We need a small guided air cylinder for assembly and packing machines. It pushes, lifts, clamps or stops parts over a 20 mm stroke, and the tool on it must not turn. Most go to plants that run the machines and repair them themselves. Their fitters want to change seals with hand tools and put the tool back without setting its position again. Dust comes from the tool side, and the air is filtered but has no oil in it.

The stroke may never be short of 20 mm, though up to 2 mm over is fine. At 6 bar I want at least 150 N out and 110 N back. Supply can reach 10 bar, and we proof test at 15. It has to carry 10 kg, or 100 N across the stroke at the tool face. Fully extended, that load may move the face at most 0.2 mm either way, and free twist should stay within 0.3° either way. Empty it should run at 0.8 m/s; with the full 10 kg, 0.15 m/s will do. It needs soft stops at both ends, with nothing to adjust. Keep it within 120 mm long when retracted, 95 mm wide, 40 mm high and 1.2 kg. It bolts down with four M6 on 20 mm along the stroke by 30 mm across, or by one long side with four M5 on 20 x 27 mm. Tools take four M5, 30 mm across by 20 mm high. All of these locate on our series' 9 mm centring sleeves. Both air connections are M5, on the other long side. Customers add their own 8 mm T-slot proximity switches.

We'd make about 1,500 a year at a middle price: not the cheapest, but no luxury either. We're a machining shop with one fitter on assembly, a hand press and a torque driver. There's money for small, simple tools only, nothing that needs tens of thousands of parts to pay back.

**Design reasoning**

## What the load asks for

The hard case is full extension with 100 N across the tool face. The stops come next: they must catch a fast empty slide and a slow 10 kg. The repair demand adds a third point: a fixed shoulder, not the fitter, must set where the tool face stands.

## Choosing the layout

| Choice | Option | Result |
|---|---|---|
| Guiding | One piston between two separate guide rods | Chosen: side load stays off the pressure seals |
| | Two pistons whose rods also guide | In this housing the extended piston's band would sit only 23 mm behind the rod bush, against 35 mm between guide bushes; twice the seals to replace |
| | Cylinder behind a guide block | 82 mm housing + 49 mm of guide = 131 mm, over the 120 limit |
| Bore at 6 bar | 16 mm | 201 mm² x 0.6 = 121 N, too weak |
| | 20 mm | 314 mm² x 0.6 = 188 N, chosen |
| | 25 mm | 295 N, for 56% more air per stroke |
| Bearings | Oil-soaked bronze bushes | Chosen: they take shocks and cost less, but have more friction |
| | Ball bushes | Run easily, but take stop shocks on point contacts |
| Stops | Polyurethane rings | Chosen: nothing to adjust |
| | Air cushions | Would use up much of a 20 mm stroke |

The housing is an extruded body with a cap at each end. It measures 83 x 36 mm, and the unit is 105 mm long retracted.

## Guides that hold the tool face

The 14 mm rods stand 58 mm apart. Each runs in two bushes, 14 mm long, with centres 34.7 mm apart. Extended, the tool face is 62 mm ahead of the front bush's centre.

- **Reactions:** front 100 x (61.8 + 34.7)/34.7 = 278 N, rear 178 N, shared by two rods. The front bush sees 139/(14 x 14) = 0.7 MPa.
- **Play:** 0.05 mm in the bushes becomes 0.025 + 0.05 x 55/48 = 0.08 mm at the face.
- **Bending:** 50 x 62² x 97/(3 x 200,000 x 1,859) = 0.02 mm.
- **Twist:** at most 2 x 0.08/58 = 0.16° either way.

The play must also absorb any error in rod spacing, so the body's bush seats and the yoke's rod bores are held to a 0.02 mm position zone. The rear bush sits 11 mm inside the body. The extended rod ends 1 mm behind it, so it still reaches right through.

The piston rod has 0.1 mm of play in its own bush, twice that of the guides, so the guides take the side load.

## Force against friction

The 10 mm rod leaves 236 mm² on its side, so the return force is 141 N at 6 bar. Allowing 10% for seals leaves 169 N out and 127 N back. The 100 N side load costs (278 + 178) x 0.15 = 68 N at full extension, which still leaves 59 N to return. Lifting 10 kg with the 0.5 kg slide takes 103 N, within either direction.

The narrowest front passage is 1.6 mm, or 2.0 mm². At 0.8 m/s the air in it moves at 236/2.0 x 0.8 = 94 m/s, so it doesn't choke the stroke.

## Stopping in one millimetre

The rings are rated for 0.2 J. The empty slide brings ½ x 0.51 x 0.8² = 0.16 J, and 10.5 kg at 0.19 m/s brings 0.19 J. With 10 bar still pushing, the peak over 1 mm is 2 x (0.2 + 0.31)/0.001 = 1.0 kN. I design for 1.2 kN, since the ring stiffens.

Travel between the rings is 20.5 mm, so 0.5 mm of scatter in the lengths still leaves 20 mm.

## A piston that can be put together

A solid ring magnet can't enter a closed groove, so the piston has two parts. The rear one shuts in the magnet and wear band; the front one carries both seals, so the joint is no leak path. An M6 nut at 5 N m clamps them with 5/(0.2 x 0.006) = 4.2 kN.

## A yoke that returns to its place

The piston rod's shoulder bears on the yoke through a hard 1 mm washer, and that alone sets the tool face. A sleeve nut pulls from the front at 10 N m, about 5.4 kN, since its wide head takes up more of the torque in friction. It and the rod have 0.25 mm of radial room, so the rod finds its centre before tightening.

Each guide rod has a shoulder behind the yoke. A sleeve drawn in by an M5 screw wedges against an 8° taper on the rod and pulls that shoulder home.

## Air through the caps

Each M5 port feeds a 3.6 mm duct under the guide rod, then a 2 mm riser whose outer end is closed by a pressed ball. A groove in each spigot's face lets air round the seated ring. There are no cables or hoses inside; notches in the caps let the switch cables out.

## Pieces and processes at 1,500 a year

| Piece | Material | Process and what it asks |
|---|---|---|
| Body | Aluminium 6063-T6 | Extruded, sawn, machined, honed, anodised; 90 m of profile a year carries the T-slots along its whole length |
| Caps | Aluminium 6061-T6 | Milled from flat bar; ducts are straight drillings |
| Yoke | Steel C45 | Sawn from bright flat, milled, zinc plated |
| Guide rods | Stainless 420 | Turned, running length hardened, ground |
| Piston rod | Stainless 303 | Turned, flats milled, ground for the seal |
| Piston, magnet carrier | Aluminium 6061-T6 | Turned; grooves cut in one chucking |
| Clamp sleeves | 42CrMo4 | Turned, saddle milled |
| Sleeve nut | 11SMnPb30 | Turned from hexagon bar |
| Wear band | Acetal | Turned, slit |
| Buffers | TPU | Moulded in a small tool |
| Port plugs | LDPE | Moulded in a small tool |
| Label | PET | Die cut |

Bushes, seals, O-rings, wipers, magnet, washer, screws, piston nut, dowels and balls are bought.

## Assembly and seal change

1. Press the guide bushes and dowels into the body.
2. Build the piston on its rod, grease it and slide it in.
3. Fit the front cap, then the rear cap. Their dowels sit differently, so each fits one end only.
4. Put the washer on the rod and clamp the guide rods in the yoke.
5. Slide the yoke in and tighten the sleeve nut, with a spanner on the rod's flats.
6. Fit plugs and label.

For new rod and piston seals, the tool and sleeve nut come off first. Yoke, washer and front cap follow, and the piston comes out.

## Check against the brief

| Target | Verdict |
|---|---|
| Stroke 20 mm, at most 2 over | Not yet shown: 20.5 mm nominal, meant to hold 20 +1.5/-0. The body's length alone may take 0.3 of the 0.5 mm to spare (ISO 2768-m); spigots, piston and rings need tolerances that share the other 0.2 |
| 150 N out, 110 N back | Met by calculation without side load: 169 and 127 N. Missed with 100 N across: 118 and 76 N retracted, 101 and 59 N extended. Friction to be tested. Question to the buyer: must both forces hold under that load too? Then it needs ball bushes, which at 0.01 friction lose only 5 N but cost more and stand shocks less well |
| 10 kg or 100 N across | Met, with the load's centre at the tool face: 0.7 MPa in the front bushes, where sintered bronze takes about 10, and 50 x 62/266 = 12 MPa in each hardened rod |
| Face movement 0.2 mm | Met: 0.10 mm either way; the bushes' play would have to grow from 0.05 to 0.11 mm to reach 0.2 |
| Twist 0.3° | Met: at most 0.16° either way; 0.3° would take at least 0.09 mm of play |
| 0.8 m/s empty, 0.15 loaded | Within the stops' energy; speed to be tested |
| Soft stops, no adjustment | Fitted; 1 mm of give and life to be tested |
| 10 bar, 15 bar proof | 1.5 x 10/2.5 = 6 MPa in the thinnest bore wall; to be tested |
| 120 x 95 x 40 mm | Met: 105 x 83 x 36 |
| 1.2 kg | Met: about 1.0 kg, estimated |
| Bolt patterns, sleeves, M5 ports | Met: M6 on 20 x 30 mm, M5 on 20 x 27 and 30 x 20 mm, 9 mm H7 seats on all three faces, M5 ports opposite the side holes; the label sits on the body's port side, clear of both bolting faces |
| 8 mm switches | Slots fit and are open along their whole length: on top, the 51 x 25 mm label would cover part of them or of the M6 holes, so it sits on the port side; switching to be tested |
| Oil-free air | Greased for life; to be tested |
| Dust from the tool side | Wipers on all three rods; to be tested |
| Hand-tool repair, no resetting | Met for seals; all the bushes need a press |
| 1,500 a year, simple tools | One profile die, two small moulds and a label cutter; payback not costed |
| Middle price | Not costed |

These weak spots stay open:

- The guide holes are open at the rear, so dust can enter there. Question to the buyer: does dust reach that end? Then the holes need vented covers, which aren't in the model yet.
- The gap behind the yoke closes from 31.5 to 11 mm and can pinch a finger; the machine must guard it, and the manual, still to be written, has to say so.
- Nothing holds a vertical load when the air fails. For lifting, the manual must ask for a pilot-operated check valve with a hand vent in the port whose air bears the load, and for a prop under the load before venting; creep is to be tested.
- A full 10 kg must be throttled to 0.19 m/s. Hanging at 10 bar, it may raise the stop force to about 1.4 kN, an estimate to be tested. That is above my 1.2 kN, so rings, nuts and cap screws must first be worked out for it.

Still to do:

- Holding up release: the buyer's answer on side load. If both forces must hold under it, the size, seats and shock load of the ball bushes have to be worked out; the model below doesn't have them.
- Also due before release: the buyer's answer on dust at the rear, the stroke's tolerances, the parts under the 1.4 kN stop, the manual, the tests named above, the unit's cost and the payback of its tools.

design.py (build123d, millimetres) builds the pieces and their assembly, and ends with product, the parts list, where each made piece names the folder of its shop programs. Its other words: bodies: what moves as one, the first standing still; joins: how the copies of a body hold; joints: a tree, each at 0 in the pose drawn; loose: taken away before the rest moves; flexible: thin and springy; stops: copies that meet at the end of a range; order: each copy with the way it comes from, and how far; show: about six seconds of the product at work; stands: false if it is held, hung or bolted down; mounted: what a wall, door or bench holds; carries: the load of its use; yearly: how many are made in a year; spec: the ratings, loads, sizes and flows of such a product; drives: what moves each axis; tools: tool points with their payload; tolerances: datums, sizes and fits that matter, by piece. Part 1 of 2:

FILE: design.py
"""Guided pneumatic cylinder: bore 20, stroke 20, elastic cushioning, magnetic piston, plain-bearing guide.

x runs along the stroke from the rear face, y across the three rods, z up from the underside.
"""

import math

from build123d import *


# The axis
BORE = 20
STROKE = 20
TRAVEL = STROKE + 0.5  # between the buffers: the stroke is held to +1.5/-0, so no unit may fall short of it
PISTON_Z = 17  # the bore lies low, clear of the sensor slots
GUIDE_Y = 29
GUIDE_Z = 18.5
HONED_D = BORE + 0.04  # honed to Ra 0.2; anodising closes it to 20 H8, and it is polished back to Ra 0.4 or finer
ROD_FIT = 0.1  # twice the guides' play, so that they and not the rod bush take the side load
GUIDE_FIT = 0.05  # e7: the two guide rods also take up the error in their spacing
GUIDE_POSITION = 0.02  # zone for the rod bores of the yoke and the bush seats of the body, so that the guides run free
WORKING_BAR = 6
HIGHEST_BAR = 10
PROOF_BAR = 15
IMPACT = 1200  # N on a buffer that takes 0.2 J at the highest pressure

# Holes
PITCH = {4: 0.7, 5: 0.8, 6: 1.0, 8: 1.25}  # ISO metric coarse
CORE = {4: 3.3, 5: 4.2, 6: 5.0, 8: 6.8}
DRILL_POINT = 140
LEAD_IN = 0.3
EDGE = 0.3
PILOT_FIT = 0.02  # g6 in H7, taken off the shaft
SEAT_D = 9  # H7, for the series' centring sleeves
SEAT_DEPTH = 2.1
SEAT_LEAD = 0.2

# Body
WIDTH = 83
HEIGHT = 36
BODY_L = 60
CORNER_R = 1
PROFILE_R = 0.4
SLOT_Y = 4.1  # T-slots for proximity switches of the 8 mm slot type
SLOT_MOUTH = 5.4
SLOT_W = 6.8
SLOT_DEPTH = 6.5
SLOT_LIP = 2.4
RIB_DROP = 1
BAND_Y = 28  # relief bands over the guide bores
BAND_W = 10
BAND_DEPTH = 0.3
NOTCH_W = 16
CHANNEL_DEPTH = 1  # along the underside
BORE_LEAD = 0.8  # 30 degree lead-in for the seals
GUIDE_CORE_D = 17  # as extruded
BUSH_PASS_D = 18.6  # lets the rear bush through to its seat
REAR_BUSH_X = 11  # the extended rod still fills the rear bush
MOUNT_THREAD = 6
MOUNT_X = (25, 45)
MOUNT_Y = 15
MOUNT_TAP = 12
MOUNT_SINK_D = 9  # for M4 through screws from below
MOUNT_SINK_DEPTH = 7
SIDE_THREAD = 5  # mounting face on the far side
SIDE_X = (20, 40)
SIDE_Z = (4.5, 31.5)
SIDE_TAP = 8
SIDE_DRILL = 10.5

# Caps
CAP_T = 11
CAP_INSET = 0.2
GUIDE_CLEAR_D = 15
CAP_SCREW = 4
CAP_SCREW_L = 14
CAP_SCREW_CLEAR = 4.5
CAP_SCREW_TAP = 8.5
CAP_SCREW_DRILL = 9.7
CORNER_SCREW_Y = 35
CORNER_SCREW_Z = (4.5, 31.5)
INNER_SCREW_Y = 15
HEAD_SINK_D = 7.5
HEAD_DEPTH = 4.1
CORNER_RECESS_R = 4.3
DOWEL_D = 4
DOWEL_L = 10
DOWEL_AT = {1: (-35, 31), -1: (-24, 31)}  # front, rear: unlike, so that each cap fits one end only
DOWEL_DEPTH = 6
DOWEL_SEAT_D = 3.98  # reamed for a press fit
DOWEL_PILOT_D = 3.8
DOWEL_PILOT_DEPTH = 7
DOWEL_CLEAR = 4.2
DOWEL_ROOM = 5
SPIGOT_D = BORE - 0.05
SPIGOT_L = {1: 7.5, -1: 6}  # front, rear: the front one holds the rod bush
SPIGOT_LEAD = 0.5
CORD = 1.5  # of all O-rings
CORD_GROOVE_W = 2
CORD_GROOVE_DEPTH = 1.15
CAP_RING_BORE = 17
CAP_RING_AT = {1: 4, -1: 3}  # front, rear: from the joint face
PORT_THREAD = 5  # M5 x 0.8 air port to ISO 16030
PORT_Z = 6.5
FRONT_PORT_X = 5  # from the joint face
REAR_PORT_X = 6.5
PORT_TAP = 6
PORT_DRILL = 7.5
DUCT_D = 3.6
DUCT_PAST = 1  # beyond the riser
RISER_D = 2
RISER_X = {1: FRONT_PORT_X - 0.6, -1: REAR_PORT_X}  # front, rear: the front one keeps clear of the seal's seat
BALL_D = 2.5  # closes the riser
BALL_SEAT_D = 2.45
BALL_SEAT_DEPTH = 2.9
BALL_DEPTH = BALL_SEAT_DEPTH - math.sqrt(BALL_D**2 - RISER_D**2) / 2  # it is pressed down to the shoulder
FEED_D = 1.6  # takes the air past the rod bush
FEED_R = 7.4
VENT_W = 3  # lets the air round the seated buffer
VENT_DEPTH = 1
NUT_POCKET_D = 13
NUT_POCKET_FLOOR = 2.5
FACE_RECESS_D = 19
FACE_RECESS_DEPTH = 1
ROD_CLEAR_D = 11
SEAL_SEAT_D = 14  # H8, open to the front: the seal's face lies flush in the floor of the recess
SEAL_SEAT_DEPTH = 3.8  # under the recess
SEAL_GROOVE_D = 15.2  # takes the bead that holds the seal
SEAL_GROOVE_W = 1.2
WIPER_NECK_D = 16
WIPER_GROOVE_D = 17
WIPER_GROOVE_W = 2.6
LIP_NECK = 0.8  # wall in front of the seal's and the wipers' grooves
LIP_LEAD = 0.4  # 30 degree lead-in on that wall

# Bushes: sold oversize for a housing of H7 and drawn as pressed in
FRONT_BUSH_D = 20  # guide bushes: oil-soaked sintered bronze, ISO 2795
REAR_BUSH_D = 18  # smaller, so that it passes the front seat without touching it
GUIDE_BUSH_L = 14
GUIDE_BUSH_CHAMFER = 0.4
FRONT_SEAT_DEPTH = GUIDE_BUSH_L + 0.3  # so that no bush holds the cap off the body
ROD_BUSH_D = 12  # wrapped composite
ROD_BUSH_L = 10
ROD_BUSH_LEAD = 0.6

# Yoke
YOKE_GAP = 11
YOKE_W = 81
YOKE_H = 34
YOKE_T = 12
YOKE_CHAMFER = 1.2
YOKE_CORNER_R = 2  # the chamfer runs round the corners of each end
YOKE_EDGE_R = 0.4
TOOL_THREAD = 5
TOOL_Y = 15
TOOL_Z = (8, 28)
TOP_Y = 9
TOP_TAP = 7
TOP_DRILL = 8.5
TOP_LEAD = 0.6
NUT_RECESS_D = 20.5  # takes a 14 mm socket
NUT_RECESS_DEPTH = 4.5
NUT_CLEAR_D = 12.5  # lets the piston rod find its own centre
WEB_T = 2.5  # the washer bears on it
WEB_HOLE_D = 8.5
CLAMP_SCREW = 5
CLAMP_SCREW_L = 12
CLAMP_OFFSET = 9.5  # from the guide rod's axis
CLAMP_BORE = 10
CLAMP_HEAD_DEPTH = 5.5
CLAMP_BORE_DEPTH = 12  # leaves the sleeve 1 to draw up
CLAMP_TAP = 19.5
CLAMP_DRILL = 20.8

# Clamp sleeve
SLEEVE_D = CLAMP_BORE - 0.1
SLEEVE_BORE = 5.3
SLEEVE_L = 5.5
SADDLE_BITE = 0.02  # how far the tightened saddle presses into the rod's neck

# Guide rod
GUIDE_D = 14
GUIDE_STUB_D = 12
GUIDE_STUB_L = 11.8
GUIDE_END_X = 0.5
GUIDE_LEAD = 1.5
ROD_CHAMFER = 0.5
SHOULDER_EDGE = 0.2
RELIEF_W = 1
RELIEF_DEPTH = 0.25
NECK_Z = (2.3, 9)  # from the shoulder: the taper that takes the clamp sleeve, between two lands
NECK_ANGLE = 8  # widening to the tip, so that the clamp draws the shoulder against the yoke
NECK_R = 0.4
CENTRE_D = 2.5  # centre hole in the free end

# Piston rod and its nuts
ROD_D = 10
ROD_THREAD = 8
ROD_END_DEPTH = 1.5  # behind the yoke's face
ROD_THREAD_L = 9  # it runs out ahead of the washer
NOSE_D = 9.5  # under the seal's lips, which so pass the flats untouched
NOSE_L = 8.5
ROD_LEAD = 0.6  # from the nose up to the seal's track
FLATS_AF = 8  # hold the rod while either nut is turned
FLATS_L = 6
COLLAR_L = 2  # between the flats and the shoulder
UNDERCUT_D = 7.6  # lets the washer lie flat on the shoulder
UNDERCUT_W = 0.4
UNDERCUT_RAMP = 0.7
STUD_THREAD = 6
STUD_L = 23
STUD_THREAD_L = 10.5
ROD_RING_BORE = 7.5
ROD_RING_AT = 3  # from the shoulder
NUT_AF = 14
NUT_HEAD = 4
NUT_FACE_D = 15  # only the tips of its corners are broken
NUT_SLEEVE_D = 12
NUT_SLEEVE_L = 4.5  # ends 0.5 short of the yoke's web
WASHER_D, WASHER_BORE, WASHER_T = 14, 8.06, 1  # DIN 988: its close bore and thickness suit the rod's shoulder
PISTON_NUT_AF, PISTON_NUT_T = 10, 5.2  # ISO 4032

# Piston, the magnet carrier behind it, and what they carry
PISTON_D = BORE - 0.4
PISTON_L = 23  # both together
PISTON_PILOT = 8
PISTON_HOLE = 6.4
HUB_D = 12
HUB_L = 2
BEAD_D = 13
BEAD_L = 0.8
RIM_D = 18
RIM_L = 1.2  # between the wear band and the rear cup
FRONT_RIM_L = 2.2  # it carries the front buffer over the cup's groove
LAND_L = 1.2  # between the two cups
FLANGE_L = 1.4  # of the carrier
CARRIER_D = 12  # its spigot takes the magnet and centres it in the piston
CARRIER_PILOT = 1.5
CUP_ROOT_D = 14
CUP_GROOVE_W = 3
CUP_H = 2.6
LIP_PRELOAD = 0.2  # each sealing lip stands so far past the nominal size that it seals on
WEAR_ROOT_D = 17
WEAR_GROOVE_W = 7
WEAR_D = BORE - 0.1
WEAR_W = 6.8
WEAR_SPLIT = 1  # also lets the air through to the rear cup
MAGNET_D = 16.5
MAGNET_BORE = 12.2
MAGNET_T = 4
MAGNET_GROOVE_W = MAGNET_T + 0.1  # the nut clamps the metal, not the magnet
BUFFER_PROUD = 1.5  # of which 0.2 J at 10 bar takes about 1
BUFFER_BORE = 13.2
BUFFER_R = 0.5

# Port plug
PLUG_D = 9
PLUG_T = 1.2
PLUG_STEM_L = 4
PLUG_STEM_D = 4.5  # tight on the 4.2 crests of the port, whose thread is drawn plain at 5
PLUG_TIP_D = 4
PLUG_HOLLOW_D = 2.8
PLUG_WALL = 0.8
PLUG_PULL = 12
TAB_W = 5.6
TAB_L = 15
TAB_RIBS = 3
TAB_RIB_PITCH = 1.2
TAB_RIB_W = 0.7
TAB_RIB_H = 0.3

# Label
LABEL_L = 51
LABEL_W = 25
LABEL_T = 0.1
LABEL_R = 3

# Places along the stroke, retracted
BODY_X = CAP_T
FRONT_X = BODY_X + BODY_L
YOKE_X = FRONT_X + CAP_T + YOKE_GAP
FACE_X = YOKE_X + YOKE_T
PISTON_X = BODY_X + SPIGOT_L[-1] + BUFFER_PROUD
ROD_X = PISTON_X + PISTON_L - PISTON_PILOT - STUD_L
ROD_L = FACE_X - ROD_END_DEPTH - ROD_X
ROD_SHOULDER = YOKE_X - WASHER_T - ROD_X  # along the rod: it alone sets where the tool face stands
GUIDE_L = YOKE_X - GUIDE_END_X
assert FRONT_X - SPIGOT_L[1] - (PISTON_X + PISTON_L + BUFFER_PROUD) == TRAVEL

# Places along the piston, from the carrier's rear face
WEAR_AT = HUB_L + FLANGE_L
MAGNET_AT = WEAR_AT + WEAR_GROOVE_W / 2  # its middle
PISTON_REAR = MAGNET_AT + MAGNET_GROOVE_W / 2
CARRIER_L = PISTON_REAR + CARRIER_PILOT
LAND_AT = PISTON_L - HUB_L - FRONT_RIM_L - CUP_GROOVE_W - LAND_L / 2  # its middle
assert math.isclose(WEAR_AT + WEAR_GROOVE_W + RIM_L + CUP_GROOVE_W + LAND_L / 2, LAND_AT)

# Hole patterns, as (y, z)
GUIDES = [(-GUIDE_Y, GUIDE_Z), (GUIDE_Y, GUIDE_Z)]
CORNER_SCREWS = [(CORNER_SCREW_Y, z) for z in CORNER_SCREW_Z]
INNER_SCREWS = [(-INNER_SCREW_Y, PISTON_Z), (INNER_SCREW_Y, PISTON_Z)]
CAP_SCREWS = CORNER_SCREWS + INNER_SCREWS
TOOL_HOLES = [(y, z) for y in (-TOOL_Y, TOOL_Y) for z in TOOL_Z]
CLAMPS = [(-1, GUIDE_Z + CLAMP_OFFSET), (1, GUIDE_Z - CLAMP_OFFSET)]  # end of the yoke, z

CAP_W = WIDTH - 2 * CAP_INSET
CAP_H = HEIGHT - 2 * CAP_INSET
YOKE_TOP = (HEIGHT + YOKE_H) / 2
SEAL_SEAT_X = CAP_T - FACE_RECESS_DEPTH - SEAL_SEAT_DEPTH
WIPER_GROOVE_X = CAP_T - LIP_NECK - WIPER_GROOVE_W
CLAMP_TO_ROD = YOKE_W / 2 - CLAMP_HEAD_DEPTH - GUIDE_Y  # along the screw, from under its head
RISER_TOP = PISTON_Z - ROD_CLEAR_D / 2 + 0.5
ON_BASE = (Align.CENTER, Align.CENTER, Align.MIN)
UNDER_TOP = (Align.CENTER, Align.CENTER, Align.MAX)


def tan(degrees):
    return math.tan(math.radians(degrees))


def point_length(d):
    """Length of a drill's cone."""
    return d / 2 / tan(DRILL_POINT / 2)


def thread_tip(size):
    """Chamfer at the start of an outside thread, down to below its root."""
    return 0.7 * PITCH[size]


def facing(x, way, spots):
    """Planes at the spots (y, z) of a face at x that looks along way * x."""
    return [Plane((x, y, z), x_dir=(0, 1, 0), z_dir=(way, 0, 0)) for y, z in spots]


def half_section(corners):
    """Half section of a round piece about z, from its corners (diameter, z)."""
    with BuildSketch(Plane.XZ) as section:
        with BuildLine():
            Polyline([(d / 2, z) for d, z in corners], close=True)
        make_face()
    return section.sketch


def stepped_hole(*corners):
    """The room of a hole under z = 0, from its corners (diameter, depth)."""
    floor = [(0, corners[-1][1])] if corners[-1][0] else []
    with BuildPart() as room:
        revolve(half_section([(d, -depth) for d, depth in [(0, 0), *corners, *floor]]), Axis.Z)
    return room.part


def mouth(d, at=0, lead=LEAD_IN):
    """Corners of a chamfered mouth."""
    return [(d + 2 * lead, at), (d, at + lead)]


def funnel(d, at=0, lead=BORE_LEAD):
    """Corners of a 30 degree lead-in for a seal or a press fit."""
    return [(d + 2 * lead * tan(30), at), (d, at + lead)]


def drilled(d, depth):
    """Corners of a drilled hole's end."""
    return [(d, depth), (0, depth + point_length(d))]


def seat():
    """Corners of a centring seat."""
    return [*mouth(SEAT_D, lead=SEAT_LEAD), (SEAT_D, SEAT_DEPTH)]


def tapped(size, thread, depth, at=0, lead=LEAD_IN):
    """Corners of a blind tapped hole that begins at a depth."""
    return [*mouth(size, at, lead), (size, thread), (CORE[size], thread), *drilled(CORE[size], depth)]


def body_outline():
    """Outside of the extrusion, in y and z."""
    with BuildSketch() as outline:
        with Locations((0, HEIGHT / 2)):
            RectangleRounded(WIDTH, HEIGHT, CORNER_R)
        with Locations((-SLOT_Y, HEIGHT), (SLOT_Y, HEIGHT)):
            Rectangle(SLOT_MOUTH, 2 * SLOT_LIP, mode=Mode.SUBTRACT)
        with Locations([(y, HEIGHT - (SLOT_DEPTH + SLOT_LIP) / 2) for y in (-SLOT_Y, SLOT_Y)]):
            RectangleRounded(SLOT_W, SLOT_DEPTH - SLOT_LIP, PROFILE_R, mode=Mode.SUBTRACT)
        with Locations((0, HEIGHT)):
            Rectangle(2 * SLOT_Y, 2 * RIB_DROP, mode=Mode.SUBTRACT)
        fillet([v for v in outline.vertices() if abs(v.X) < NOTCH_W / 2 and v.Y > HEIGHT - SLOT_LIP / 2], PROFILE_R)
        with Locations((-BAND_Y, HEIGHT), (BAND_Y, HEIGHT)):
            Rectangle(BAND_W, 2 * BAND_DEPTH, mode=Mode.SUBTRACT)
        RectangleRounded(NOTCH_W, 2 * CHANNEL_DEPTH, PROFILE_R, mode=Mode.SUBTRACT)
    return outline.sketch


def rounded_block(w, h, x0, x1):
    """The housing's plain section from x0 to x1, with the edges of both ends broken."""
    with BuildPart() as block:
        with BuildSketch(Plane.YZ.offset(x0)):
            with Locations((0, HEIGHT / 2)):
                RectangleRounded(w, h, CORNER_R)
        extrude(amount=x1 - x0)
        chamfer([e for f in block.faces().filter_by(Axis.X) for e in f.edges()], EDGE)
    return block.part


REAR_SEAT_LEAD = (BUSH_PASS_D - REAR_BUSH_D) / 2 / tan(30)  # takes up the whole step


def make_body():
    with BuildPart() as body:
        extrude(Plane.YZ * body_outline(), amount=BODY_L, dir=(1, 0, 0))
        add(rounded_block(WIDTH, HEIGHT, 0, BODY_L), mode=Mode.INTERSECT)
        # Cylinder bore, with a lead-in at each end
        flare = HONED_D + 2 * BORE_LEAD * tan(30)
        with Locations(facing(BODY_L, 1, [(0, PISTON_Z)])):
            add(stepped_hole((flare, 0), (HONED_D, BORE_LEAD), (HONED_D, BODY_L - BORE_LEAD), (flare, BODY_L)), mode=Mode.SUBTRACT)
        # Guide bores, stepped from the front: each bush has its own seat, H7, with a lead-in and a shoulder
        shoulder = BODY_L - REAR_BUSH_X
        front_seat = [*funnel(FRONT_BUSH_D), (FRONT_BUSH_D, FRONT_SEAT_DEPTH), (BUSH_PASS_D, FRONT_SEAT_DEPTH)]
        rear_seat = [*funnel(REAR_BUSH_D, shoulder - GUIDE_BUSH_L, REAR_SEAT_LEAD), (REAR_BUSH_D, shoulder), (GUIDE_CORE_D, shoulder)]
        with Locations(facing(BODY_L, 1, GUIDES)):
            add(stepped_hole(*front_seat, *rear_seat, (GUIDE_CORE_D, BODY_L)), mode=Mode.SUBTRACT)
        # Cap screws and dowel in both ends
        for x, way in ((0, -1), (BODY_L, 1)):
            with Locations(facing(x, way, CAP_SCREWS)):
                add(stepped_hole(*tapped(CAP_SCREW, CAP_SCREW_TAP, CAP_SCREW_DRILL)), mode=Mode.SUBTRACT)
            with Locations(facing(x, way, [DOWEL_AT[way]])):
                add(stepped_hole(*mouth(DOWEL_SEAT_D), (DOWEL_SEAT_D, DOWEL_DEPTH), (DOWEL_PILOT_D, DOWEL_DEPTH), *drilled(DOWEL_PILOT_D, DOWEL_PILOT_DEPTH)), mode=Mode.SUBTRACT)
        # Mounting holes: tapped from above, the front pair under centring seats, counterbored from below
        core = CORE[MOUNT_THREAD]
        for x, top in zip(MOUNT_X, (mouth(MOUNT_THREAD), seat() + mouth(MOUNT_THREAD, SEAT_DEPTH))):
            with Locations([(x, y, HEIGHT) for y in (-MOUNT_Y, MOUNT_Y)]):
                add(stepped_hole(*top, (MOUNT_THREAD, MOUNT_TAP), (core, MOUNT_TAP), (core, HEIGHT)), mode=Mode.SUBTRACT)
        with Locations([Plane((x, y, 0), z_dir=(0, 0, -1)) for x in MOUNT_X for y in (-MOUNT_Y, MOUNT_Y)]):
            add(stepped_hole(*mouth(MOUNT_SINK_D), (MOUNT_SINK_D, MOUNT_SINK_DEPTH)), mode=Mode.SUBTRACT)
        # Second mounting face on the far side
        with Locations([Plane((x, WIDTH / 2, z), z_dir=(0, 1, 0)) for x in SIDE_X for z in SIDE_Z]):
            add(stepped_hole(*tapped(SIDE_THREAD, SIDE_TAP, SIDE_DRILL)), mode=Mode.SUBTRACT)
        with Locations([Plane((x, WIDTH / 2, HEIGHT / 2), z_dir=(0, 1, 0)) for x in SIDE_X]):
            add(stepped_hole(*seat()), mode=Mode.SUBTRACT)
    return body.part


def cap_blank(way, port_x):
    """What both caps share. The joint face is x = 0, the outer face way * CAP_T, and the spigot points the other way."""
    outer, length = way * CAP_T, SPIGOT_L[way]
    root = BORE - 2 * CORD_GROOVE_DEPTH
    near, far = CAP_RING_AT[way] - CORD_GROOVE_W / 2, CAP_RING_AT[way] + CORD_GROOVE_W / 2
    with BuildPart() as cap:
        add(rounded_block(CAP_W, CAP_H, min(0, outer), max(0, outer)))
        # Notch for the switch cables, and the underside's channel
        with BuildSketch(Plane.YZ):
            with Locations((0, HEIGHT)):
                Rectangle(NOTCH_W, 2 * SLOT_DEPTH)
            Rectangle(NOTCH_W, 2 * CHANNEL_DEPTH)
        extrude(amount=outer, mode=Mode.SUBTRACT)
        round_notch = cap.edges().filter_by_position(Axis.Y, -NOTCH_W / 2, NOTCH_W / 2).filter_by_position(Axis.Z, HEIGHT / 2, HEIGHT - 1)
        chamfer(round_notch.filter_by_position(Axis.X, outer - 0.1, outer + 0.1), EDGE)
        with BuildSketch(Plane.YZ):
            with Locations([(y, HEIGHT - CAP_INSET) for y in (-NOTCH_W / 2, NOTCH_W / 2)]):
                RegularPolygon(EDGE, 4)  # breaks the notch's upper edges
        extrude(amount=outer, mode=Mode.SUBTRACT)
        # Spigot with its O-ring groove, and the air groove in its face
        spigot = facing(0, -way, [(0, PISTON_Z)])[0]
        profile = [(0, 0), (SPIGOT_D, 0), (SPIGOT_D, near), (root, near), (root, far), (SPIGOT_D, far), (SPIGOT_D, length - SPIGOT_LEAD), (SPIGOT_D - 2 * SPIGOT_LEAD, length), (0, length)]
        revolve(spigot * half_section(profile), Axis(spigot.origin, spigot.z_dir))
        with Locations((-way * length, 0, PISTON_Z)):
            Box(2 * VENT_DEPTH, VENT_W, BORE, align=UNDER_TOP, mode=Mode.SUBTRACT)
        # Screws: open recesses in the far corners, counterbores beside the bore
        reach = 4 * CORNER_RECESS_R
        with BuildSketch(Plane.YZ.offset(outer)):
            for y, z in CORNER_SCREWS:
                out = reach / 2 - CORNER_RECESS_R
                with Locations((y + out, z + math.copysign(out, z - HEIGHT / 2))):
                    RectangleRounded(reach, reach, CORNER_RECESS_R)
        extrude(amount=-way * HEAD_DEPTH, mode=Mode.SUBTRACT)
        with Locations(facing(outer, way, CORNER_SCREWS)):
            Hole(CAP_SCREW_CLEAR / 2, CAP_T)
        with Locations(facing(outer, way, INNER_SCREWS)):
            CounterBoreHole(CAP_SCREW_CLEAR / 2, HEAD_SINK_D / 2, HEAD_DEPTH, CAP_T)
        with Locations(facing(0, -way, [DOWEL_AT[way]])):
            add(stepped_hole(*mouth(DOWEL_CLEAR), *drilled(DOWEL_CLEAR, DOWEL_ROOM)), mode=Mode.SUBTRACT)
        # The guide rods pass with room to spare
        with Locations(facing(0, -way, GUIDES)):
            add(stepped_hole(*mouth(GUIDE_CLEAR_D), (GUIDE_CLEAR_D, CAP_T)), mode=Mode.SUBTRACT)
        # Port, duct under the guide rod, and riser to the centre with the seat of its ball
        with Locations(Plane((way * port_x, -CAP_W / 2, PORT_Z), z_dir=(0, -1, 0))):
            add(stepped_hole(*tapped(PORT_THREAD, PORT_TAP, PORT_DRILL)), mode=Mode.SUBTRACT)
            add(stepped_hole((DUCT_D, 0), *drilled(DUCT_D, CAP_W / 2 + DUCT_PAST)), mode=Mode.SUBTRACT)
        with Locations(Plane((way * RISER_X[way], 0, CHANNEL_DEPTH), z_dir=(0, 0, -1))):
            add(stepped_hole(*mouth(BALL_SEAT_D), (BALL_SEAT_D, BALL_SEAT_DEPTH), (RISER_D, BALL_SEAT_DEPTH), *drilled(RISER_D, RISER_TOP - CHANNEL_DEPTH)), mode=Mode.SUBTRACT)
    return cap.part


def make_front_cap():
    with BuildPart() as cap:
        add(cap_blank(1, FRONT_PORT_X))
        # Seat of the rod bush, H7, and the air feed beside it
        with Locations(facing(-SPIGOT_L[1], -1, [(0, PISTON_Z)])):
            add(stepped_hole(*mouth(ROD_BUSH_D), (ROD_BUSH_D, ROD_BUSH_L), (ROD_CLEAR_D, ROD_BUSH_L), (ROD_CLEAR_D, SPIGOT_L[1] + CAP_T)), mode=Mode.SUBTRACT)
        with Locations(facing(-SPIGOT_L[1], -1, [(0, PISTON_Z - FEED_R)])):
            add(stepped_hole((FEED_D, 0), *drilled(FEED_D, SPIGOT_L[1] + RISER_X[1])), mode=Mode.SUBTRACT)
        # Open seat of the rod seal, with the groove for its bead, and the grooves of the wipers
        with Locations(facing(CAP_T, 1, [(0, PISTON_Z)])):
            groove = snap_groove(SEAL_SEAT_D, SEAL_GROOVE_D, SEAL_GROOVE_W, FACE_RECESS_DEPTH)
            add(stepped_hole((FACE_RECESS_D, 0), (FACE_RECESS_D, FACE_RECESS_DEPTH), *groove, (SEAL_SEAT_D, CAP_T - SEAL_SEAT_X)), mode=Mode.SUBTRACT)
        with Locations(facing(CAP_T, 1, GUIDES)):
            add(stepped_hole(*snap_groove(WIPER_NECK_D, WIPER_GROOVE_D, WIPER_GROOVE_W)[:-1]), mode=Mode.SUBTRACT)
    return cap.part


def snap_groove(neck, groove, width, at=0):
    """Corners of the lead-in, neck and groove that a lip ring snaps into."""
    near, far = at + LIP_NECK, at + LIP_NECK + width
    return [*funnel(neck, at, LIP_LEAD), (neck, near), (groove, near), (groove, far), (neck, far)]


def make_rear_cap():
    with BuildPart() as cap:
        add(cap_blank(-1, REAR_PORT_X))
        # Pocket for the piston nut; the riser opens into it
        with Locations(facing(SPIGOT_L[-1], 1, [(0, PISTON_Z)])):
            add(stepped_hole(*mouth(NUT_POCKET_D), (NUT_POCKET_D, SPIGOT_L[-1] + CAP_T - NUT_POCKET_FLOOR)), mode=Mode.SUBTRACT)
        with Locations(facing(-CAP_T, -1, GUIDES)):
            add(stepped_hole(*mouth(GUIDE_CLEAR_D)), mode=Mode.SUBTRACT)
    return cap.part


def yoke_ends():
    """What the chamfer mill leaves standing: a block larger than the bar, chamfered all round both ends."""
    over = 1
    with BuildPart() as ends:
        with BuildSketch(Plane.XZ):
            with Locations((YOKE_T / 2, HEIGHT / 2)):
                RectangleRounded(YOKE_T + 2 * over, YOKE_H + 2 * over, YOKE_CORNER_R + over)
        extrude(amount=YOKE_W / 2, both=True)
        chamfer([e for f in ends.faces().filter_by(Axis.Y) for e in f.edges()], YOKE_CHAMFER + over)
    return ends.part


def make_yoke():
    web = YOKE_T - WEB_T
    with BuildPart() as yoke:
        with BuildSketch(Plane.XZ):
            with Locations((YOKE_T / 2, HEIGHT / 2)):
                RectangleRounded(YOKE_T, YOKE_H, YOKE_EDGE_R)
        extrude(amount=YOKE_W / 2, both=True)
        add(yoke_ends(), mode=Mode.INTERSECT)
        # Bores for the guide rods, H7, and the recess for the sleeve nut with the web behind it
        with Locations(facing(YOKE_T, 1, GUIDES)):
            add(stepped_hole(*mouth(GUIDE_STUB_D, lead=SEAT_LEAD), (GUIDE_STUB_D, YOKE_T - LEAD_IN), (GUIDE_STUB_D + 2 * LEAD_IN, YOKE_T)), mode=Mode.SUBTRACT)
        with Locations(facing(YOKE_T, 1, [(0, PISTON_Z)])):
            add(stepped_hole(*mouth(NUT_RECESS_D, lead=SEAT_LEAD), (NUT_RECESS_D, NUT_RECESS_DEPTH), *mouth(NUT_CLEAR_D, NUT_RECESS_DEPTH, SEAT_LEAD), (NUT_CLEAR_D, web)), mode=Mode.SUBTRACT)
        with Locations(facing(0, -1, [(0, PISTON_Z)])):
            add(stepped_hole(*mouth(WEB_HOLE_D), (WEB_HOLE_D, WEB_T)), mode=Mode.SUBTRACT)
        # Tool holes in the face and the top edge
        with Locations(facing(YOKE_T, 1, TOOL_HOLES)):
            add(stepped_hole(*seat(), *mouth(TOOL_THREAD, SEAT_DEPTH), (TOOL_THREAD, YOKE_T - LEAD_IN), (TOOL_THREAD + 2 * LEAD_IN, YOKE_T)), mode=Mode.SUBTRACT)
        with Locations([(YOKE_T / 2, y, YOKE_TOP) for y in (-TOP_Y, TOP_Y)]):
            add(stepped_hole(*tapped(TOOL_THREAD, TOP_TAP, TOP_DRILL, lead=TOP_LEAD)), mode=Mode.SUBTRACT)
        # Clamp bores, which cut the rod bores at a tangent
        with Locations([Plane((YOKE_T / 2, end * YOKE_W / 2, z), z_dir=(0, end, 0)) for end, z in CLAMPS]):
            add(stepped_hole(*mouth(CLAMP_BORE), (CLAMP_BORE, CLAMP_BORE_DEPTH), *tapped(CLAMP_SCREW, CLAMP_TAP, CLAMP_DRILL, CLAMP_BORE_DEPTH)), mode=Mode.SUBTRACT)
    return yoke.part


def neck_diameter(z):
    """Diameter of the guide rod's taper, z from the shoulder."""
    return GUIDE_STUB_D - PILOT_FIT - 2 * (NECK_Z[1] - z) * tan(NECK_ANGLE)


def make_guide_rod():
    """The shoulder that meets the yoke is z = 0."""
    d, stub = GUIDE_D - GUIDE_FIT, GUIDE_STUB_D - PILOT_FIT
    relief, (root, top) = GUIDE_STUB_D - 2 * RELIEF_DEPTH, NECK_Z
    with BuildPart() as rod:
        revolve(half_section([
            (0, CENTRE_D / 2 / tan(30) - GUIDE_L), (CENTRE_D, -GUIDE_L),
            (d - 2 * GUIDE_LEAD * tan(20), -GUIDE_L), (d, GUIDE_LEAD - GUIDE_L), (d, -SHOULDER_EDGE), (d - 2 * SHOULDER_EDGE, 0),
            (relief, 0), (relief, RELIEF_W), (stub, RELIEF_W), (stub, root), (neck_diameter(root), root), (stub, top),
            (stub, GUIDE_STUB_L - ROD_CHAMFER), (stub - 2 * ROD_CHAMFER, GUIDE_STUB_L), (0, GUIDE_STUB_L)]), Axis.Z)
        fillet(rod.edges().filter_by(GeomType.CIRCLE).filter_by_position(Axis.Z, root - 0.1, root + 0.1).sort_by(SortBy.RADIUS)[0], NECK_R)
    return rod.part


def saddle_diameter(x):
    """Diameter of the clamp sleeve's saddle, x along the guide rod from the screw's axis."""
    return neck_diameter(YOKE_T / 2 + x) - 2 * SADDLE_BITE


def make_clamp_sleeve():
    """The screw's head bears on z = 0. The guide rod crosses along x, and its taper lies in the saddle with 13 mm2."""
    reach = SLEEVE_D / 2
    with BuildPart() as sleeve:
        Cylinder(SLEEVE_D / 2, SLEEVE_L, align=ON_BASE)
        chamfer(sleeve.edges().sort_by(Axis.Z)[-1], LEAD_IN)
        Hole(SLEEVE_BORE / 2)
        with Locations(facing(0, 1, [(CLAMP_OFFSET, CLAMP_TO_ROD)])):
            Cone(saddle_diameter(-reach) / 2, saddle_diameter(reach) / 2, 2 * reach, mode=Mode.SUBTRACT)
    return sleeve.part


def make_piston_rod():
    """From the piston's stud at z = 0 to the thread in the yoke."""
    d, pilot = ROD_D - ROD_FIT, ROD_D - PILOT_FIT
    ring, track, nose = STUD_L + ROD_RING_AT, STUD_L + PISTON_PILOT, ROD_SHOULDER - NOSE_L
    stud_tip, tip = thread_tip(STUD_THREAD), thread_tip(ROD_THREAD)
    with BuildPart() as rod:
        revolve(half_section([
            (0, 0), (STUD_THREAD - 2 * stud_tip, 0), (STUD_THREAD, stud_tip), (STUD_THREAD, STUD_L),
            (pilot - 2 * LEAD_IN, STUD_L), (pilot, STUD_L + LEAD_IN), (pilot, track), (d, track),
            (d, nose - ROD_LEAD), (NOSE_D, nose), (NOSE_D, ROD_SHOULDER),
            (UNDERCUT_D, ROD_SHOULDER), (UNDERCUT_D, ROD_SHOULDER + UNDERCUT_W), (ROD_THREAD, ROD_SHOULDER + UNDERCUT_W + UNDERCUT_RAMP),
            (ROD_THREAD, ROD_L - tip), (ROD_THREAD - 2 * tip, ROD_L), (0, ROD_L)]), Axis.Z)
        # Groove for the O-ring that seals the piston on the rod
        with BuildSketch(Plane.XY.offset(ring)):
            Circle(ROD_D / 2)
            Circle(ROD_D / 2 - CORD_GROOVE_DEPTH, mode=Mode.SUBTRACT)
        extrude(amount=CORD_GROOVE_W / 2, both=True, mode=Mode.SUBTRACT)
        # Spanner flats, which stay ahead of the wiper lip when retracted
        with BuildSketch(Plane.XY.offset(ROD_SHOULDER - COLLAR_L)):
            Circle(ROD_D / 2)
            Rectangle(FLATS_AF, 2 * ROD_D, mode=Mode.SUBTRACT)
        extrude(amount=-FLATS_L, mode=Mode.SUBTRACT)
    return rod.part


BUFFER_HUB = [(BEAD_D - 2 * LEAD_IN, 0), (BEAD_D, LEAD_IN), (BEAD_D, BEAD_L), (HUB_D, BEAD_L), (HUB_D, HUB_L)]  # corners, from the end inward


def make_piston():
    """It carries both cups, so that no air can pass by its joint with the carrier; z = 0 is the carrier's rear face."""
    heel = LAND_L / 2
    cup = [(PISTON_D, heel), (CUP_ROOT_D, heel), (CUP_ROOT_D, heel + CUP_GROOVE_W), (RIM_D, heel + CUP_GROOVE_W)]
    with BuildPart() as piston:
        revolve(half_section([
            (0, PISTON_REAR), (WEAR_ROOT_D - 2 * LEAD_IN, PISTON_REAR), (WEAR_ROOT_D, PISTON_REAR + LEAD_IN), (WEAR_ROOT_D, WEAR_AT + WEAR_GROOVE_W), (RIM_D, WEAR_AT + WEAR_GROOVE_W),
            *[(d, LAND_AT - z) for d, z in reversed(cup)], *[(d, LAND_AT + z) for d, z in cup], (RIM_D, PISTON_L - HUB_L),
            *[(d, PISTON_L - z) for d, z in reversed(BUFFER_HUB)], (0, PISTON_L)]), Axis.Z)
        # Pilots for the rod and the carrier, H7, and the hole for the stud
        with Locations((0, 0, PISTON_L)):
            add(stepped_hole(*funnel(ROD_D), (ROD_D, PISTON_PILOT), (PISTON_HOLE, PISTON_PILOT), (PISTON_HOLE, PISTON_L)), mode=Mode.SUBTRACT)
        with Locations(Plane((0, 0, PISTON_REAR), z_dir=(0, 0, -1))):
            add(stepped_hole(*mouth(CARRIER_D), (CARRIER_D, CARRIER_PILOT)), mode=Mode.SUBTRACT)
    return piston.part


def make_magnet_carrier():
    """The piston's rear part: it takes the rear buffer, the magnet and the wear band. The piston nut bears on z = 0."""
    spigot, magnet = CARRIER_D - PILOT_FIT, MAGNET_AT - MAGNET_GROOVE_W / 2
    with BuildPart() as carrier:
        revolve(half_section([
            (0, 0), *BUFFER_HUB, (PISTON_D, HUB_L), (PISTON_D, WEAR_AT), (WEAR_ROOT_D, WEAR_AT), (WEAR_ROOT_D, magnet - LEAD_IN), (WEAR_ROOT_D - 2 * LEAD_IN, magnet),
            (spigot, magnet), (spigot, CARRIER_L - LEAD_IN), (spigot - 2 * LEAD_IN, CARRIER_L), (0, CARRIER_L)]), Axis.Z)
        with Locations((0, 0, CARRIER_L)):
            add(stepped_hole(*mouth(PISTON_HOLE), (PISTON_HOLE, CARRIER_L)), mode=Mode.SUBTRACT)
    return carrier.part


def hexagon(af, height, face, both=True):
    """A nut's hexagon on z = 0, chamfered at 30 degrees from the diameter face outward: on top, or on both faces."""
    drop = 1.5 * tan(30)
    foot = [(face, 0), (face + 3, drop)] if both else [(face + 3, 0)]
    with BuildPart() as blank:
        with BuildSketch():
            RegularPolygon(af / 2, 6, major_radius=False)
        extrude(amount=height)
        revolve(half_section([(0, 0), *foot, (face + 3, height - drop), (face, height), (0, height)]), Axis.Z, mode=Mode.INTERSECT)
    return blank.part


def make_sleeve_nut():
    """The face that bears in the yoke is z = 0."""
    length = NUT_HEAD + NUT_SLEEVE_L
    with BuildPart() as nut:
        add(hexagon(NUT_AF, NUT_HEAD, NUT_FACE_D, both=False))
        Cylinder(NUT_SLEEVE_D / 2, NUT_SLEEVE_L, align=UNDER_TOP)
        chamfer(nut.edges().sort_by(Axis.Z)[0], LEAD_IN)
        with Locations((0, 0, NUT_HEAD)):
            add(stepped_hole(*mouth(ROD_THREAD), (ROD_THREAD, length - LEAD_IN), (ROD_THREAD + 2 * LEAD_IN, length)), mode=Mode.SUBTRACT)
    return nut.part


def make_wear_band():
    with BuildPart() as band:
        with BuildSketch():
            Circle(WEAR_D / 2)
            Circle(WEAR_ROOT_D / 2, mode=Mode.SUBTRACT)
            Rectangle(WEAR_SPLIT, BORE, align=(Align.CENTER, Align.MIN), mode=Mode.SUBTRACT)
        extrude(amount=WEAR_W)
    return band.part


def make_buffer():
    """Its lip snaps behind the bead of the piston's hub."""
    lip, height = HUB_L - BEAD_L, HUB_L + BUFFER_PROUD
    with BuildPart() as buffer:
        revolve(half_section([(HUB_D, 0), (RIM_D, 0), (RIM_D, height), (BUFFER_BORE, height), (BUFFER_BORE, lip), (HUB_D, lip)]), Axis.Z)
        fillet(buffer.faces().sort_by(Axis.Z)[-1].edges(), BUFFER_R)
    return buffer.part


def make_port_plug():
    """The face that lies on the cap is z = 0; the pull tab points along x."""
    with BuildPart() as plug:
        revolve(half_section([(0, -PLUG_STEM_L), (PLUG_TIP_D, -PLUG_STEM_L), (PLUG_STEM_D - 0.1, 1 - PLUG_STEM_L), (PLUG_STEM_D, 0), (PLUG_D, 0), (PLUG_D, PLUG_T), (0, PLUG_T)]), Axis.Z)
        fillet(plug.faces().sort_by(Axis.Z)[-1].edges(), 0.4)
        with BuildSketch(Plane.XY.offset(PLUG_T)):
            Rectangle(TAB_L, TAB_W, align=(Align.MIN, Align.CENTER))
        extrude(amount=-PLUG_WALL)
        with BuildSketch(Plane.XY.offset(PLUG_T)):
            with Locations([(TAB_L - (k + 0.5) * TAB_RIB_PITCH, 0) for k in range(TAB_RIBS)]):
                Rectangle(TAB_RIB_W, TAB_W)
        extrude(amount=TAB_RIB_H)
        with Locations((0, 0, PLUG_T)):
            add(stepped_hole(*mouth(PLUG_HOLLOW_D), (PLUG_HOLLOW_D - 0.4, PLUG_T + PLUG_STEM_L - PLUG_WALL)), mode=Mode.SUBTRACT)
    return plug.part


def make_label():
    with BuildPart() as label:
        with BuildSketch():
            RectangleRounded(LABEL_W, LABEL_L, LABEL_R)
        extrude(amount=LABEL_T)
    return label.part


# Bought parts


def guide_bush(outside):
    with BuildPart() as bush:
        Cylinder(outside / 2, GUIDE_BUSH_L, align=ON_BASE)
        Hole(GUIDE_D / 2)
        chamfer(bush.edges().filter_by(GeomType.CIRCLE), GUIDE_BUSH_CHAMFER)
    return bush.part


def make_front_guide_bush():
    return guide_bush(FRONT_BUSH_D)


def make_rear_guide_bush():
    return guide_bush(REAR_BUSH_D)


def make_rod_bush():
    tip, far = ROD_BUSH_D - 2 * ROD_BUSH_LEAD * tan(20), ROD_BUSH_L
    with BuildPart() as bush:
        revolve(half_section([(ROD_D + 0.4, 0), (tip, 0), (ROD_BUSH_D, ROD_BUSH_LEAD), (ROD_BUSH_D, far - ROD_BUSH_LEAD), (tip, far), (ROD_D + 0.4, far), (ROD_D, far - 0.2), (ROD_D, 0.2)]), Axis.Z)
        with Locations((0, ROD_BUSH_D / 2, 0)):
            Box(0.2, ROD_BUSH_D, 3 * far, mode=Mode.SUBTRACT)  # the joint
    return bush.part


def make_piston_seal():
    """U-cup: heel on z = 0, lips toward the pressure at +z."""
    middle, inner, outer = (CUP_ROOT_D + BORE) / 2, CUP_ROOT_D - 2 * LIP_PRELOAD, BORE + 2 * LIP_PRELOAD
    with BuildPart() as seal:
        revolve(half_section([(CUP_ROOT_D, 0), (PISTON_D, 0), (PISTON_D, 0.4 * CUP_H), (outer, 0.8 * CUP_H), (outer, CUP_H),
                              (middle + 1.6, CUP_H), (middle, CUP_H / 2), (middle - 1.2, CUP_H), (inner, CUP_H), (inner, 0.8 * CUP_H), (CUP_ROOT_D, 0.4 * CUP_H)]), Axis.Z)
    return seal.part


def make_rod_seal():
    """Self-retaining, from the seat's floor at z = 0: a U-cup behind, a ramped bead for the groove, and a wiper lip that stands free in the recess."""
    inner, outer, middle = ROD_D - 2 * LIP_PRELOAD, SEAL_SEAT_D + 2 * LIP_PRELOAD, (ROD_D + SEAL_SEAT_D) / 2
    face, top = SEAL_SEAT_DEPTH, SEAL_SEAT_DEPTH + 0.7
    catch, crest = face - LIP_NECK, SEAL_GROOVE_D - 0.1
    cup = [(ROD_D + 0.2, 1.5), (inner, 0.7), (inner, 0.2), (middle - 0.8, 0.2), (middle, 1.3), (middle + 0.8, 0.2), (outer, 0.2), (outer, 0.7), (SEAL_SEAT_D, 1.3)]
    bead = [(SEAL_SEAT_D, catch - SEAL_GROOVE_W), (crest, catch - 0.4), (crest, catch), (SEAL_SEAT_D, catch)]
    wiper = [(SEAL_SEAT_D, face), (ROD_D + 1.2, face), (ROD_D + 0.4, top), (inner, top), (inner, top - 0.4), (ROD_D + 0.2, catch)]
    with BuildPart() as seal:
        revolve(half_section([*cup, *bead, *wiper]), Axis.Z)
    return seal.part


def make_guide_wiper():
    """From the groove's floor at z = 0. Its ramped back starts inside the neck, so that a straight push snaps it in."""
    inner, outer, top = GUIDE_D - 2 * LIP_PRELOAD, WIPER_GROOVE_D + LIP_PRELOAD, WIPER_GROOVE_W + LIP_NECK
    with BuildPart() as wiper:
        revolve(half_section([
            (GUIDE_D + 0.4, 0.2), (WIPER_NECK_D - 0.1, 0.2), (outer, WIPER_GROOVE_W / 2), (outer, WIPER_GROOVE_W), (WIPER_NECK_D - 0.3, WIPER_GROOVE_W),
            (GUIDE_D + 0.7, top), (inner, top), (inner, top - 0.4), (GUIDE_D + 0.3, 0.7 * WIPER_GROOVE_W)]), Axis.Z)
    return wiper.part


def o_ring(bore):
    with BuildPart() as ring:
        Torus((bore + CORD) / 2, CORD / 2)
    return ring.part


def make_cap_o_ring():
    return o_ring(CAP_RING_BORE)


def make_rod_o_ring():
    return o_ring(ROD_RING_BORE)


def make_ring_magnet():
    with BuildPart() as magnet:
        Cylinder(MAGNET_D / 2, MAGNET_T)
        Hole(MAGNET_BORE / 2)
    return magnet.part


def socket_screw(d, length, head, key):
    """ISO 4762."""
    tip = 0.12 * d
    with BuildPart() as screw:
        revolve(half_section([(0, -length), (d - 2 * tip, -length), (d, tip - length), (d, 0), (head, 0), (head, 0.9 * d), (head - 0.2 * d, d), (0, d)]), Axis.Z)
        with BuildSketch(Plane.XY.offset(d)):
            RegularPolygon(key / 2, 6, major_radius=False)
        extrude(amount=-0.55 * d, mode=Mode.SUBTRACT)
    return screw.part


def make_cap_screw():
    return socket_screw(CAP_SCREW, CAP_SCREW_L, head=7, key=3)


def make_clamp_screw():
    return socket_screw(CLAMP_SCREW, CLAMP_SCREW_L, head=8.5, key=4)


def make_piston_nut():
    with BuildPart() as nut:
        add(hexagon(PISTON_NUT_AF, PISTON_NUT_T, PISTON_NUT_AF - 0.2))
        Hole(STUD_THREAD / 2)
    return nut.part


def make_washer():
    with BuildPart() as washer:
        Cylinder(WASHER_D / 2, WASHER_T, align=ON_BASE)
        Hole(WASHER_BORE / 2)
    return washer.part


def make_dowel():
    with BuildPart() as dowel:
        Cylinder(DOWEL_D / 2, DOWEL_L, align=ON_BASE)
        chamfer(dowel.edges().filter_by(GeomType.CIRCLE), 0.4)
    return dowel.part


def make_duct_ball():
    with BuildPart() as ball:
        Sphere(BALL_D / 2)
    return ball.part


def along(x, spot=(0, PISTON_Z), way=1, turn=0):
    """Place of a round piece whose z points along way * x, at the spot (y, z)."""
    return Location(facing(x, way, [spot])[0]) * Rot(0, 0, turn)


def in_end(end, z, depth, way):
    """Place on the axis of a clamp, at a depth in that end of the yoke; z points out (way 1) or in (-1)."""
    return Location(Plane((YOKE_X + YOKE_T / 2, end * (YOKE_W / 2 - depth), z), x_dir=(1, 0, 0), z_dir=(0, way * end, 0)))


def in_port(x, tab):
    return Location(Plane((x, -CAP_W / 2, PORT_Z), x_dir=tab, z_dir=(0, -1, 0)))

PORTS_X = (BODY_X - REAR_PORT_X, FRONT_X + FRONT_PORT_X)
RISERS_X = (BODY_X - RISER_X[-1], FRONT_X + RISER_X[1])
PISTON_MIDDLE = PISTON_X + PISTON_L / 2

if __name__ == "__main__":
    guide_rod, rear_bush, front_bush, wiper = make_guide_rod(), make_rear_guide_bush(), make_front_guide_bush(), make_guide_wiper()
    cap_screw, clamp_screw, clamp_sleeve = make_cap_screw(), make_clamp_screw(), make_clamp_sleeve()
    cap_ring, dowel, ball, plug = make_cap_o_ring(), make_dowel(), make_duct_ball(), make_port_plug()
    piston_seal, buffer = make_piston_seal(), make_buffer()
    assembly = Compound(children=[
        Location((BODY_X, 0, 0)) * make_body(),  # Body-1
        Location((BODY_X, 0, 0)) * make_rear_cap(),  # Rear cap-1
        Location((FRONT_X, 0, 0)) * make_front_cap(),  # Front cap-1
        *[along(BODY_X + REAR_BUSH_X, spot) * rear_bush for spot in GUIDES],  # Rear guide bush
        *[along(FRONT_X - FRONT_SEAT_DEPTH, spot) * front_bush for spot in GUIDES],  # Front guide bush
        along(BODY_X + DOWEL_DEPTH, DOWEL_AT[-1], -1) * dowel,  # Dowel-1
        along(FRONT_X - DOWEL_DEPTH, DOWEL_AT[1]) * dowel,  # Dowel-2
        *[along(HEAD_DEPTH, spot, -1) * cap_screw for spot in CAP_SCREWS],  # Cap screw
        *[along(FRONT_X + CAP_T - HEAD_DEPTH, spot) * cap_screw for spot in CAP_SCREWS],  # Cap screw
        *[along(x) * cap_ring for x in (BODY_X + CAP_RING_AT[-1], FRONT_X - CAP_RING_AT[1])],  # Cap O-ring
        *[Location((x, 0, CHANNEL_DEPTH + BALL_DEPTH)) * ball for x in RISERS_X],  # Duct ball
        along(FRONT_X - SPIGOT_L[1]) * make_rod_bush(),  # Rod bush-1
        along(FRONT_X + SEAL_SEAT_X) * make_rod_seal(),  # Rod seal-1
        *[along(FRONT_X + WIPER_GROOVE_X, spot) * wiper for spot in GUIDES],  # Guide wiper
        along(ROD_X) * make_piston_rod(),  # Piston rod-1
        along(ROD_X + STUD_L + ROD_RING_AT) * make_rod_o_ring(),  # Rod O-ring-1
        along(PISTON_X) * make_piston(),  # Piston-1
        along(PISTON_X) * make_magnet_carrier(),  # Magnet carrier-1
        along(PISTON_X, way=-1) * make_piston_nut(),  # Piston nut-1
        along(PISTON_X + MAGNET_AT) * make_ring_magnet(),  # Ring magnet-1
        along(PISTON_X + MAGNET_AT - WEAR_W / 2) * make_wear_band(),  # Wear band-1
        *[along(PISTON_X + LAND_AT + way * LAND_L / 2, way=way) * piston_seal for way in (-1, 1)],  # Piston seal
        *[along(PISTON_MIDDLE + way * (PISTON_L / 2 - HUB_L), way=way) * buffer for way in (-1, 1)],  # Buffer
        along(YOKE_X, way=-1) * make_washer(),  # Washer-1
        Location((YOKE_X, 0, 0)) * make_yoke(),  # Yoke-1
        along(FACE_X - NUT_RECESS_DEPTH, turn=90) * make_sleeve_nut(),  # Sleeve nut-1
        *[along(YOKE_X, spot) * guide_rod for spot in GUIDES],  # Guide rod
        *[in_end(end, z, CLAMP_HEAD_DEPTH, -1) * clamp_sleeve for end, z in CLAMPS],  # Clamp sleeve
        *[in_end(end, z, CLAMP_HEAD_DEPTH, 1) * clamp_screw for end, z in CLAMPS],  # Clamp screw
        in_port(PORTS_X[0], tab=(0, 0, 1)) * plug,  # Port plug-1
        in_port(PORTS_X[1], tab=(0, 0, 1)) * plug,  # Port plug-2
        Location(Plane((BODY_X + BODY_L / 2, -WIDTH / 2, HEIGHT / 2), x_dir=(0, 0, 1), z_dir=(0, -1, 0))) * make_label(),  # Label-1
    ])


def copies(name, *numbers):
    return [f"{name}-{n}" for n in numbers]


def thread(male, size, start, end):
    return {"male": male, "d": size, "pitch": PITCH[size], "from": [0, 0, start], "to": [0, 0, end]}


def guide_bores(x, d):
    return [{"at": [x, y, z], "d": d, "size": "H7", "position": GUIDE_POSITION} for y, z in GUIDES]


def put(names, way, travel):
    return {"put": names, "from": way, "travel": travel}


FRONT, REAR, UP, DOWN, NEAR, FAR = [1, 0, 0], [-1, 0, 0], [0, 0, 1], [0, 0, -1], [0, -1, 0], [0, 1, 0]
PUSH_PER_BAR = math.pi / 4 * BORE**2 / 10  # 188 N out at 6 bar; the rod side gives 141 N back

# Supply: filtered air, 2 to 10 bar, from an outside 5/2 valve to the two M5 ports: rear port extends, front port retracts.
# The air needs no oil: the unit is greased for life at assembly, with a lithium soap grease of NLGI 2 that suits polyurethane and NBR.
# There is no electric rail, board or cable. The piston's magnet works 24 V proximity switches, which are sold apart.
product = {
    "name": "Guided pneumatic cylinder, bore 20, stroke 20",
    "yearly": 1500,
    "pieces": {
        "Body": {"folder": "body", "material": "aluminium 6063-T6", "finish": "silver anodised aluminium"},
        "Front cap": {"folder": "front_cap", "material": "aluminium 6061-T6", "finish": "aluminium"},
        "Rear cap": {"folder": "rear_cap", "material": "aluminium 6061-T6", "finish": "aluminium"},
        "Yoke": {"folder": "yoke", "material": "steel C45", "finish": "#7d8691 zinc steel"},
        "Guide rod": {"folder": "guide_rod", "material": "stainless steel 420", "finish": "stainless steel"},
        "Clamp sleeve": {"folder": "clamp_sleeve", "material": "alloy steel 42CrMo4", "finish": "zinc steel"},  # as sold, about 30 HRC
        "Piston rod": {"folder": "piston_rod", "material": "stainless steel 303", "finish": "stainless steel",
                       "threads": [thread(True, STUD_THREAD, 0, STUD_THREAD_L), thread(True, ROD_THREAD, ROD_L, ROD_L - ROD_THREAD_L)]},
        "Piston": {"folder": "piston", "material": "aluminium 6061-T6", "finish": "aluminium"},
        "Magnet carrier": {"folder": "magnet_carrier", "material": "aluminium 6061-T6", "finish": "aluminium"},
        "Sleeve nut": {"folder": "sleeve_nut", "material": "free-cutting steel 11SMnPb30", "finish": "zinc steel", "threads": [thread(False, ROD_THREAD, NUT_HEAD, -NUT_SLEEVE_L)]},
        "Wear band": {"folder": "wear_band", "material": "acetal (POM)", "finish": "white plastic", "flexible": True},
        "Buffer": {"folder": "buffer", "material": "TPU", "finish": "#d8b04a plastic"},  # 95 Shore A
        "Port plug": {"folder": "port_plug", "material": "LDPE", "finish": "#dcdad6 plastic"},
        "Label": {"folder": "label", "material": "PET", "finish": "white plastic"},
        "Front guide bush": {"bought": "sintered bronze bush 14 x 20 x 14", "material": "sintered bronze SINT-A50, oil-soaked", "finish": "bronze", "grams": 14.8},
        "Rear guide bush": {"bought": "sintered bronze bush 14 x 18 x 14", "material": "sintered bronze SINT-A50, oil-soaked", "finish": "bronze", "grams": 9.3},
        "Rod bush": {"bought": "wrapped composite bush 10 x 12 x 10", "material": "mild steel strip with sintered bronze and PTFE lining", "finish": "tin-plated steel", "grams": 2.6},
        "Piston seal": {"bought": "pneumatic piston seal 20 x 14 x 2.6, polyurethane u-cup, 16 bar", "material": "polyurethane rubber 90 shore a", "finish": "blue rubber", "grams": 0.4},
        "Rod seal": {"bought": "self-retaining pneumatic rod seal with wiper 10 x 14 x 4.3, polyurethane u-cup, 16 bar", "material": "polyurethane rubber 90 shore a", "finish": "#b4b6b9 rubber", "grams": 0.3},
        "Guide wiper": {"bought": "snap-in wiper ring 14 x 17 x 3.2, NBR", "material": "rubber NBR", "finish": "black rubber", "grams": 0.2},
        "Cap O-ring": {"bought": "ORING 17x1.5", "material": "rubber NBR"},
        "Rod O-ring": {"bought": "ORING 7.5x1.5", "material": "rubber NBR"},
        "Ring magnet": {"bought": "ring magnet 16.5 x 12.2 x 4, bonded neodymium, magnetised along", "material": "bonded neodymium magnet", "finish": "dark grey", "grams": 2.3},
        "Cap screw": {"bought": "ISO4762 M4x14", "finish": "zinc steel"},
        "Clamp screw": {"bought": "ISO4762 M5x12", "finish": "zinc steel"},
        "Piston nut": {"bought": "ISO4032 M6", "finish": "zinc steel"},
        "Washer": {"bought": "shim ring 8 x 14 x 1, hard-rolled stainless steel, DIN 988", "material": "stainless spring steel 301", "finish": "stainless steel", "grams": 0.8},
        "Dowel": {"bought": "ISO2338 4x10"},
        "Duct ball": {"bought": "BALL 2.5", "material": "stainless steel 420"},
    },
    "bodies": {
        "housing": ["Body-1"],
        "slide": ["Yoke-1", "Piston rod-1", "Piston-1", "Magnet carrier-1", "Ring magnet-1", "Rod O-ring-1", "Piston nut-1", "Wear band-1", "Washer-1", "Sleeve nut-1",
                  *[copy for name in ("Piston seal", "Buffer", "Guide rod", "Clamp sleeve", "Clamp screw") for copy in copies(name, 1, 2)]],
        "rear plug": ["Port plug-1"],
        "front plug": ["Port plug-2"],
    },
    # Torques, N m: cap screws 2, clamp screws 2 (3.7 kN on each saddle); with the rod held by its flats, piston nut 5 (4.2 kN) and sleeve nut 10 (5.4 kN).
    # After settling each nut keeps 2.5 kN or more, twice the impact.
    # All screws and both nuts take medium thread locker, which the joins leave out
    "joins": [
        *[[copy, "Body-1", "press"] for name in ("Rear guide bush", "Front guide bush", "Dowel") for copy in copies(name, 1, 2)],
        ["Rod bush-1", "Front cap-1", "press"],
        ["Duct ball-1", "Rear cap-1", "press"],
        ["Duct ball-2", "Front cap-1", "press"],
        ["Buffer-1", "Magnet carrier-1", "snap"],
        ["Buffer-2", "Piston-1", "snap"],
        ["Label-1", "Body-1", "glue"],  # self-adhesive; on the port side it covers neither a bolting face nor the switch slots
    ],
    "joints": [
        {"name": "stroke", "type": "slide", "on": "housing", "moves": "slide", "at": [PISTON_MIDDLE, 0, PISTON_Z], "axis": FRONT, "range": [0, TRAVEL]},
        # The shipping plugs are pulled before the air is connected
        *[{"name": f"pull {plug}", "type": "slide", "on": "housing", "moves": plug, "at": [x, -CAP_W / 2, PORT_Z], "axis": NEAR, "range": [0, PLUG_PULL], "loose": True}
          for plug, x in zip(("rear plug", "front plug"), PORTS_X)],
    ],
    "stops": [
        {"joint": "stroke", "at": 0, "between": ["Buffer-1", "Rear cap-1"]},
        {"joint": "stroke", "at": TRAVEL, "between": ["Buffer-2", "Front cap-1"]},
    ],
    # Rated and peak are the push at 6 and 10 bar; the pull is three quarters of each, 141 and 236 N
    "drives": [{"joint": "stroke", "by": ["Body-1", "Piston-1"], "rated": round(WORKING_BAR * PUSH_PER_BAR), "peak": round(HIGHEST_BAR * PUSH_PER_BAR), "speed": 800, "brake": False}],
    # The buffers take 0.2 J: the full speed is for the bare yoke, and the full payload is throttled to 0.19 m/s.
    # The gap behind the yoke closes from 31.5 to 11 and can pinch a finger: the machine must guard it.
    "tools": [{"on": "Yoke-1", "at": [FACE_X, 0, HEIGHT / 2], "payload_kg": 10}],
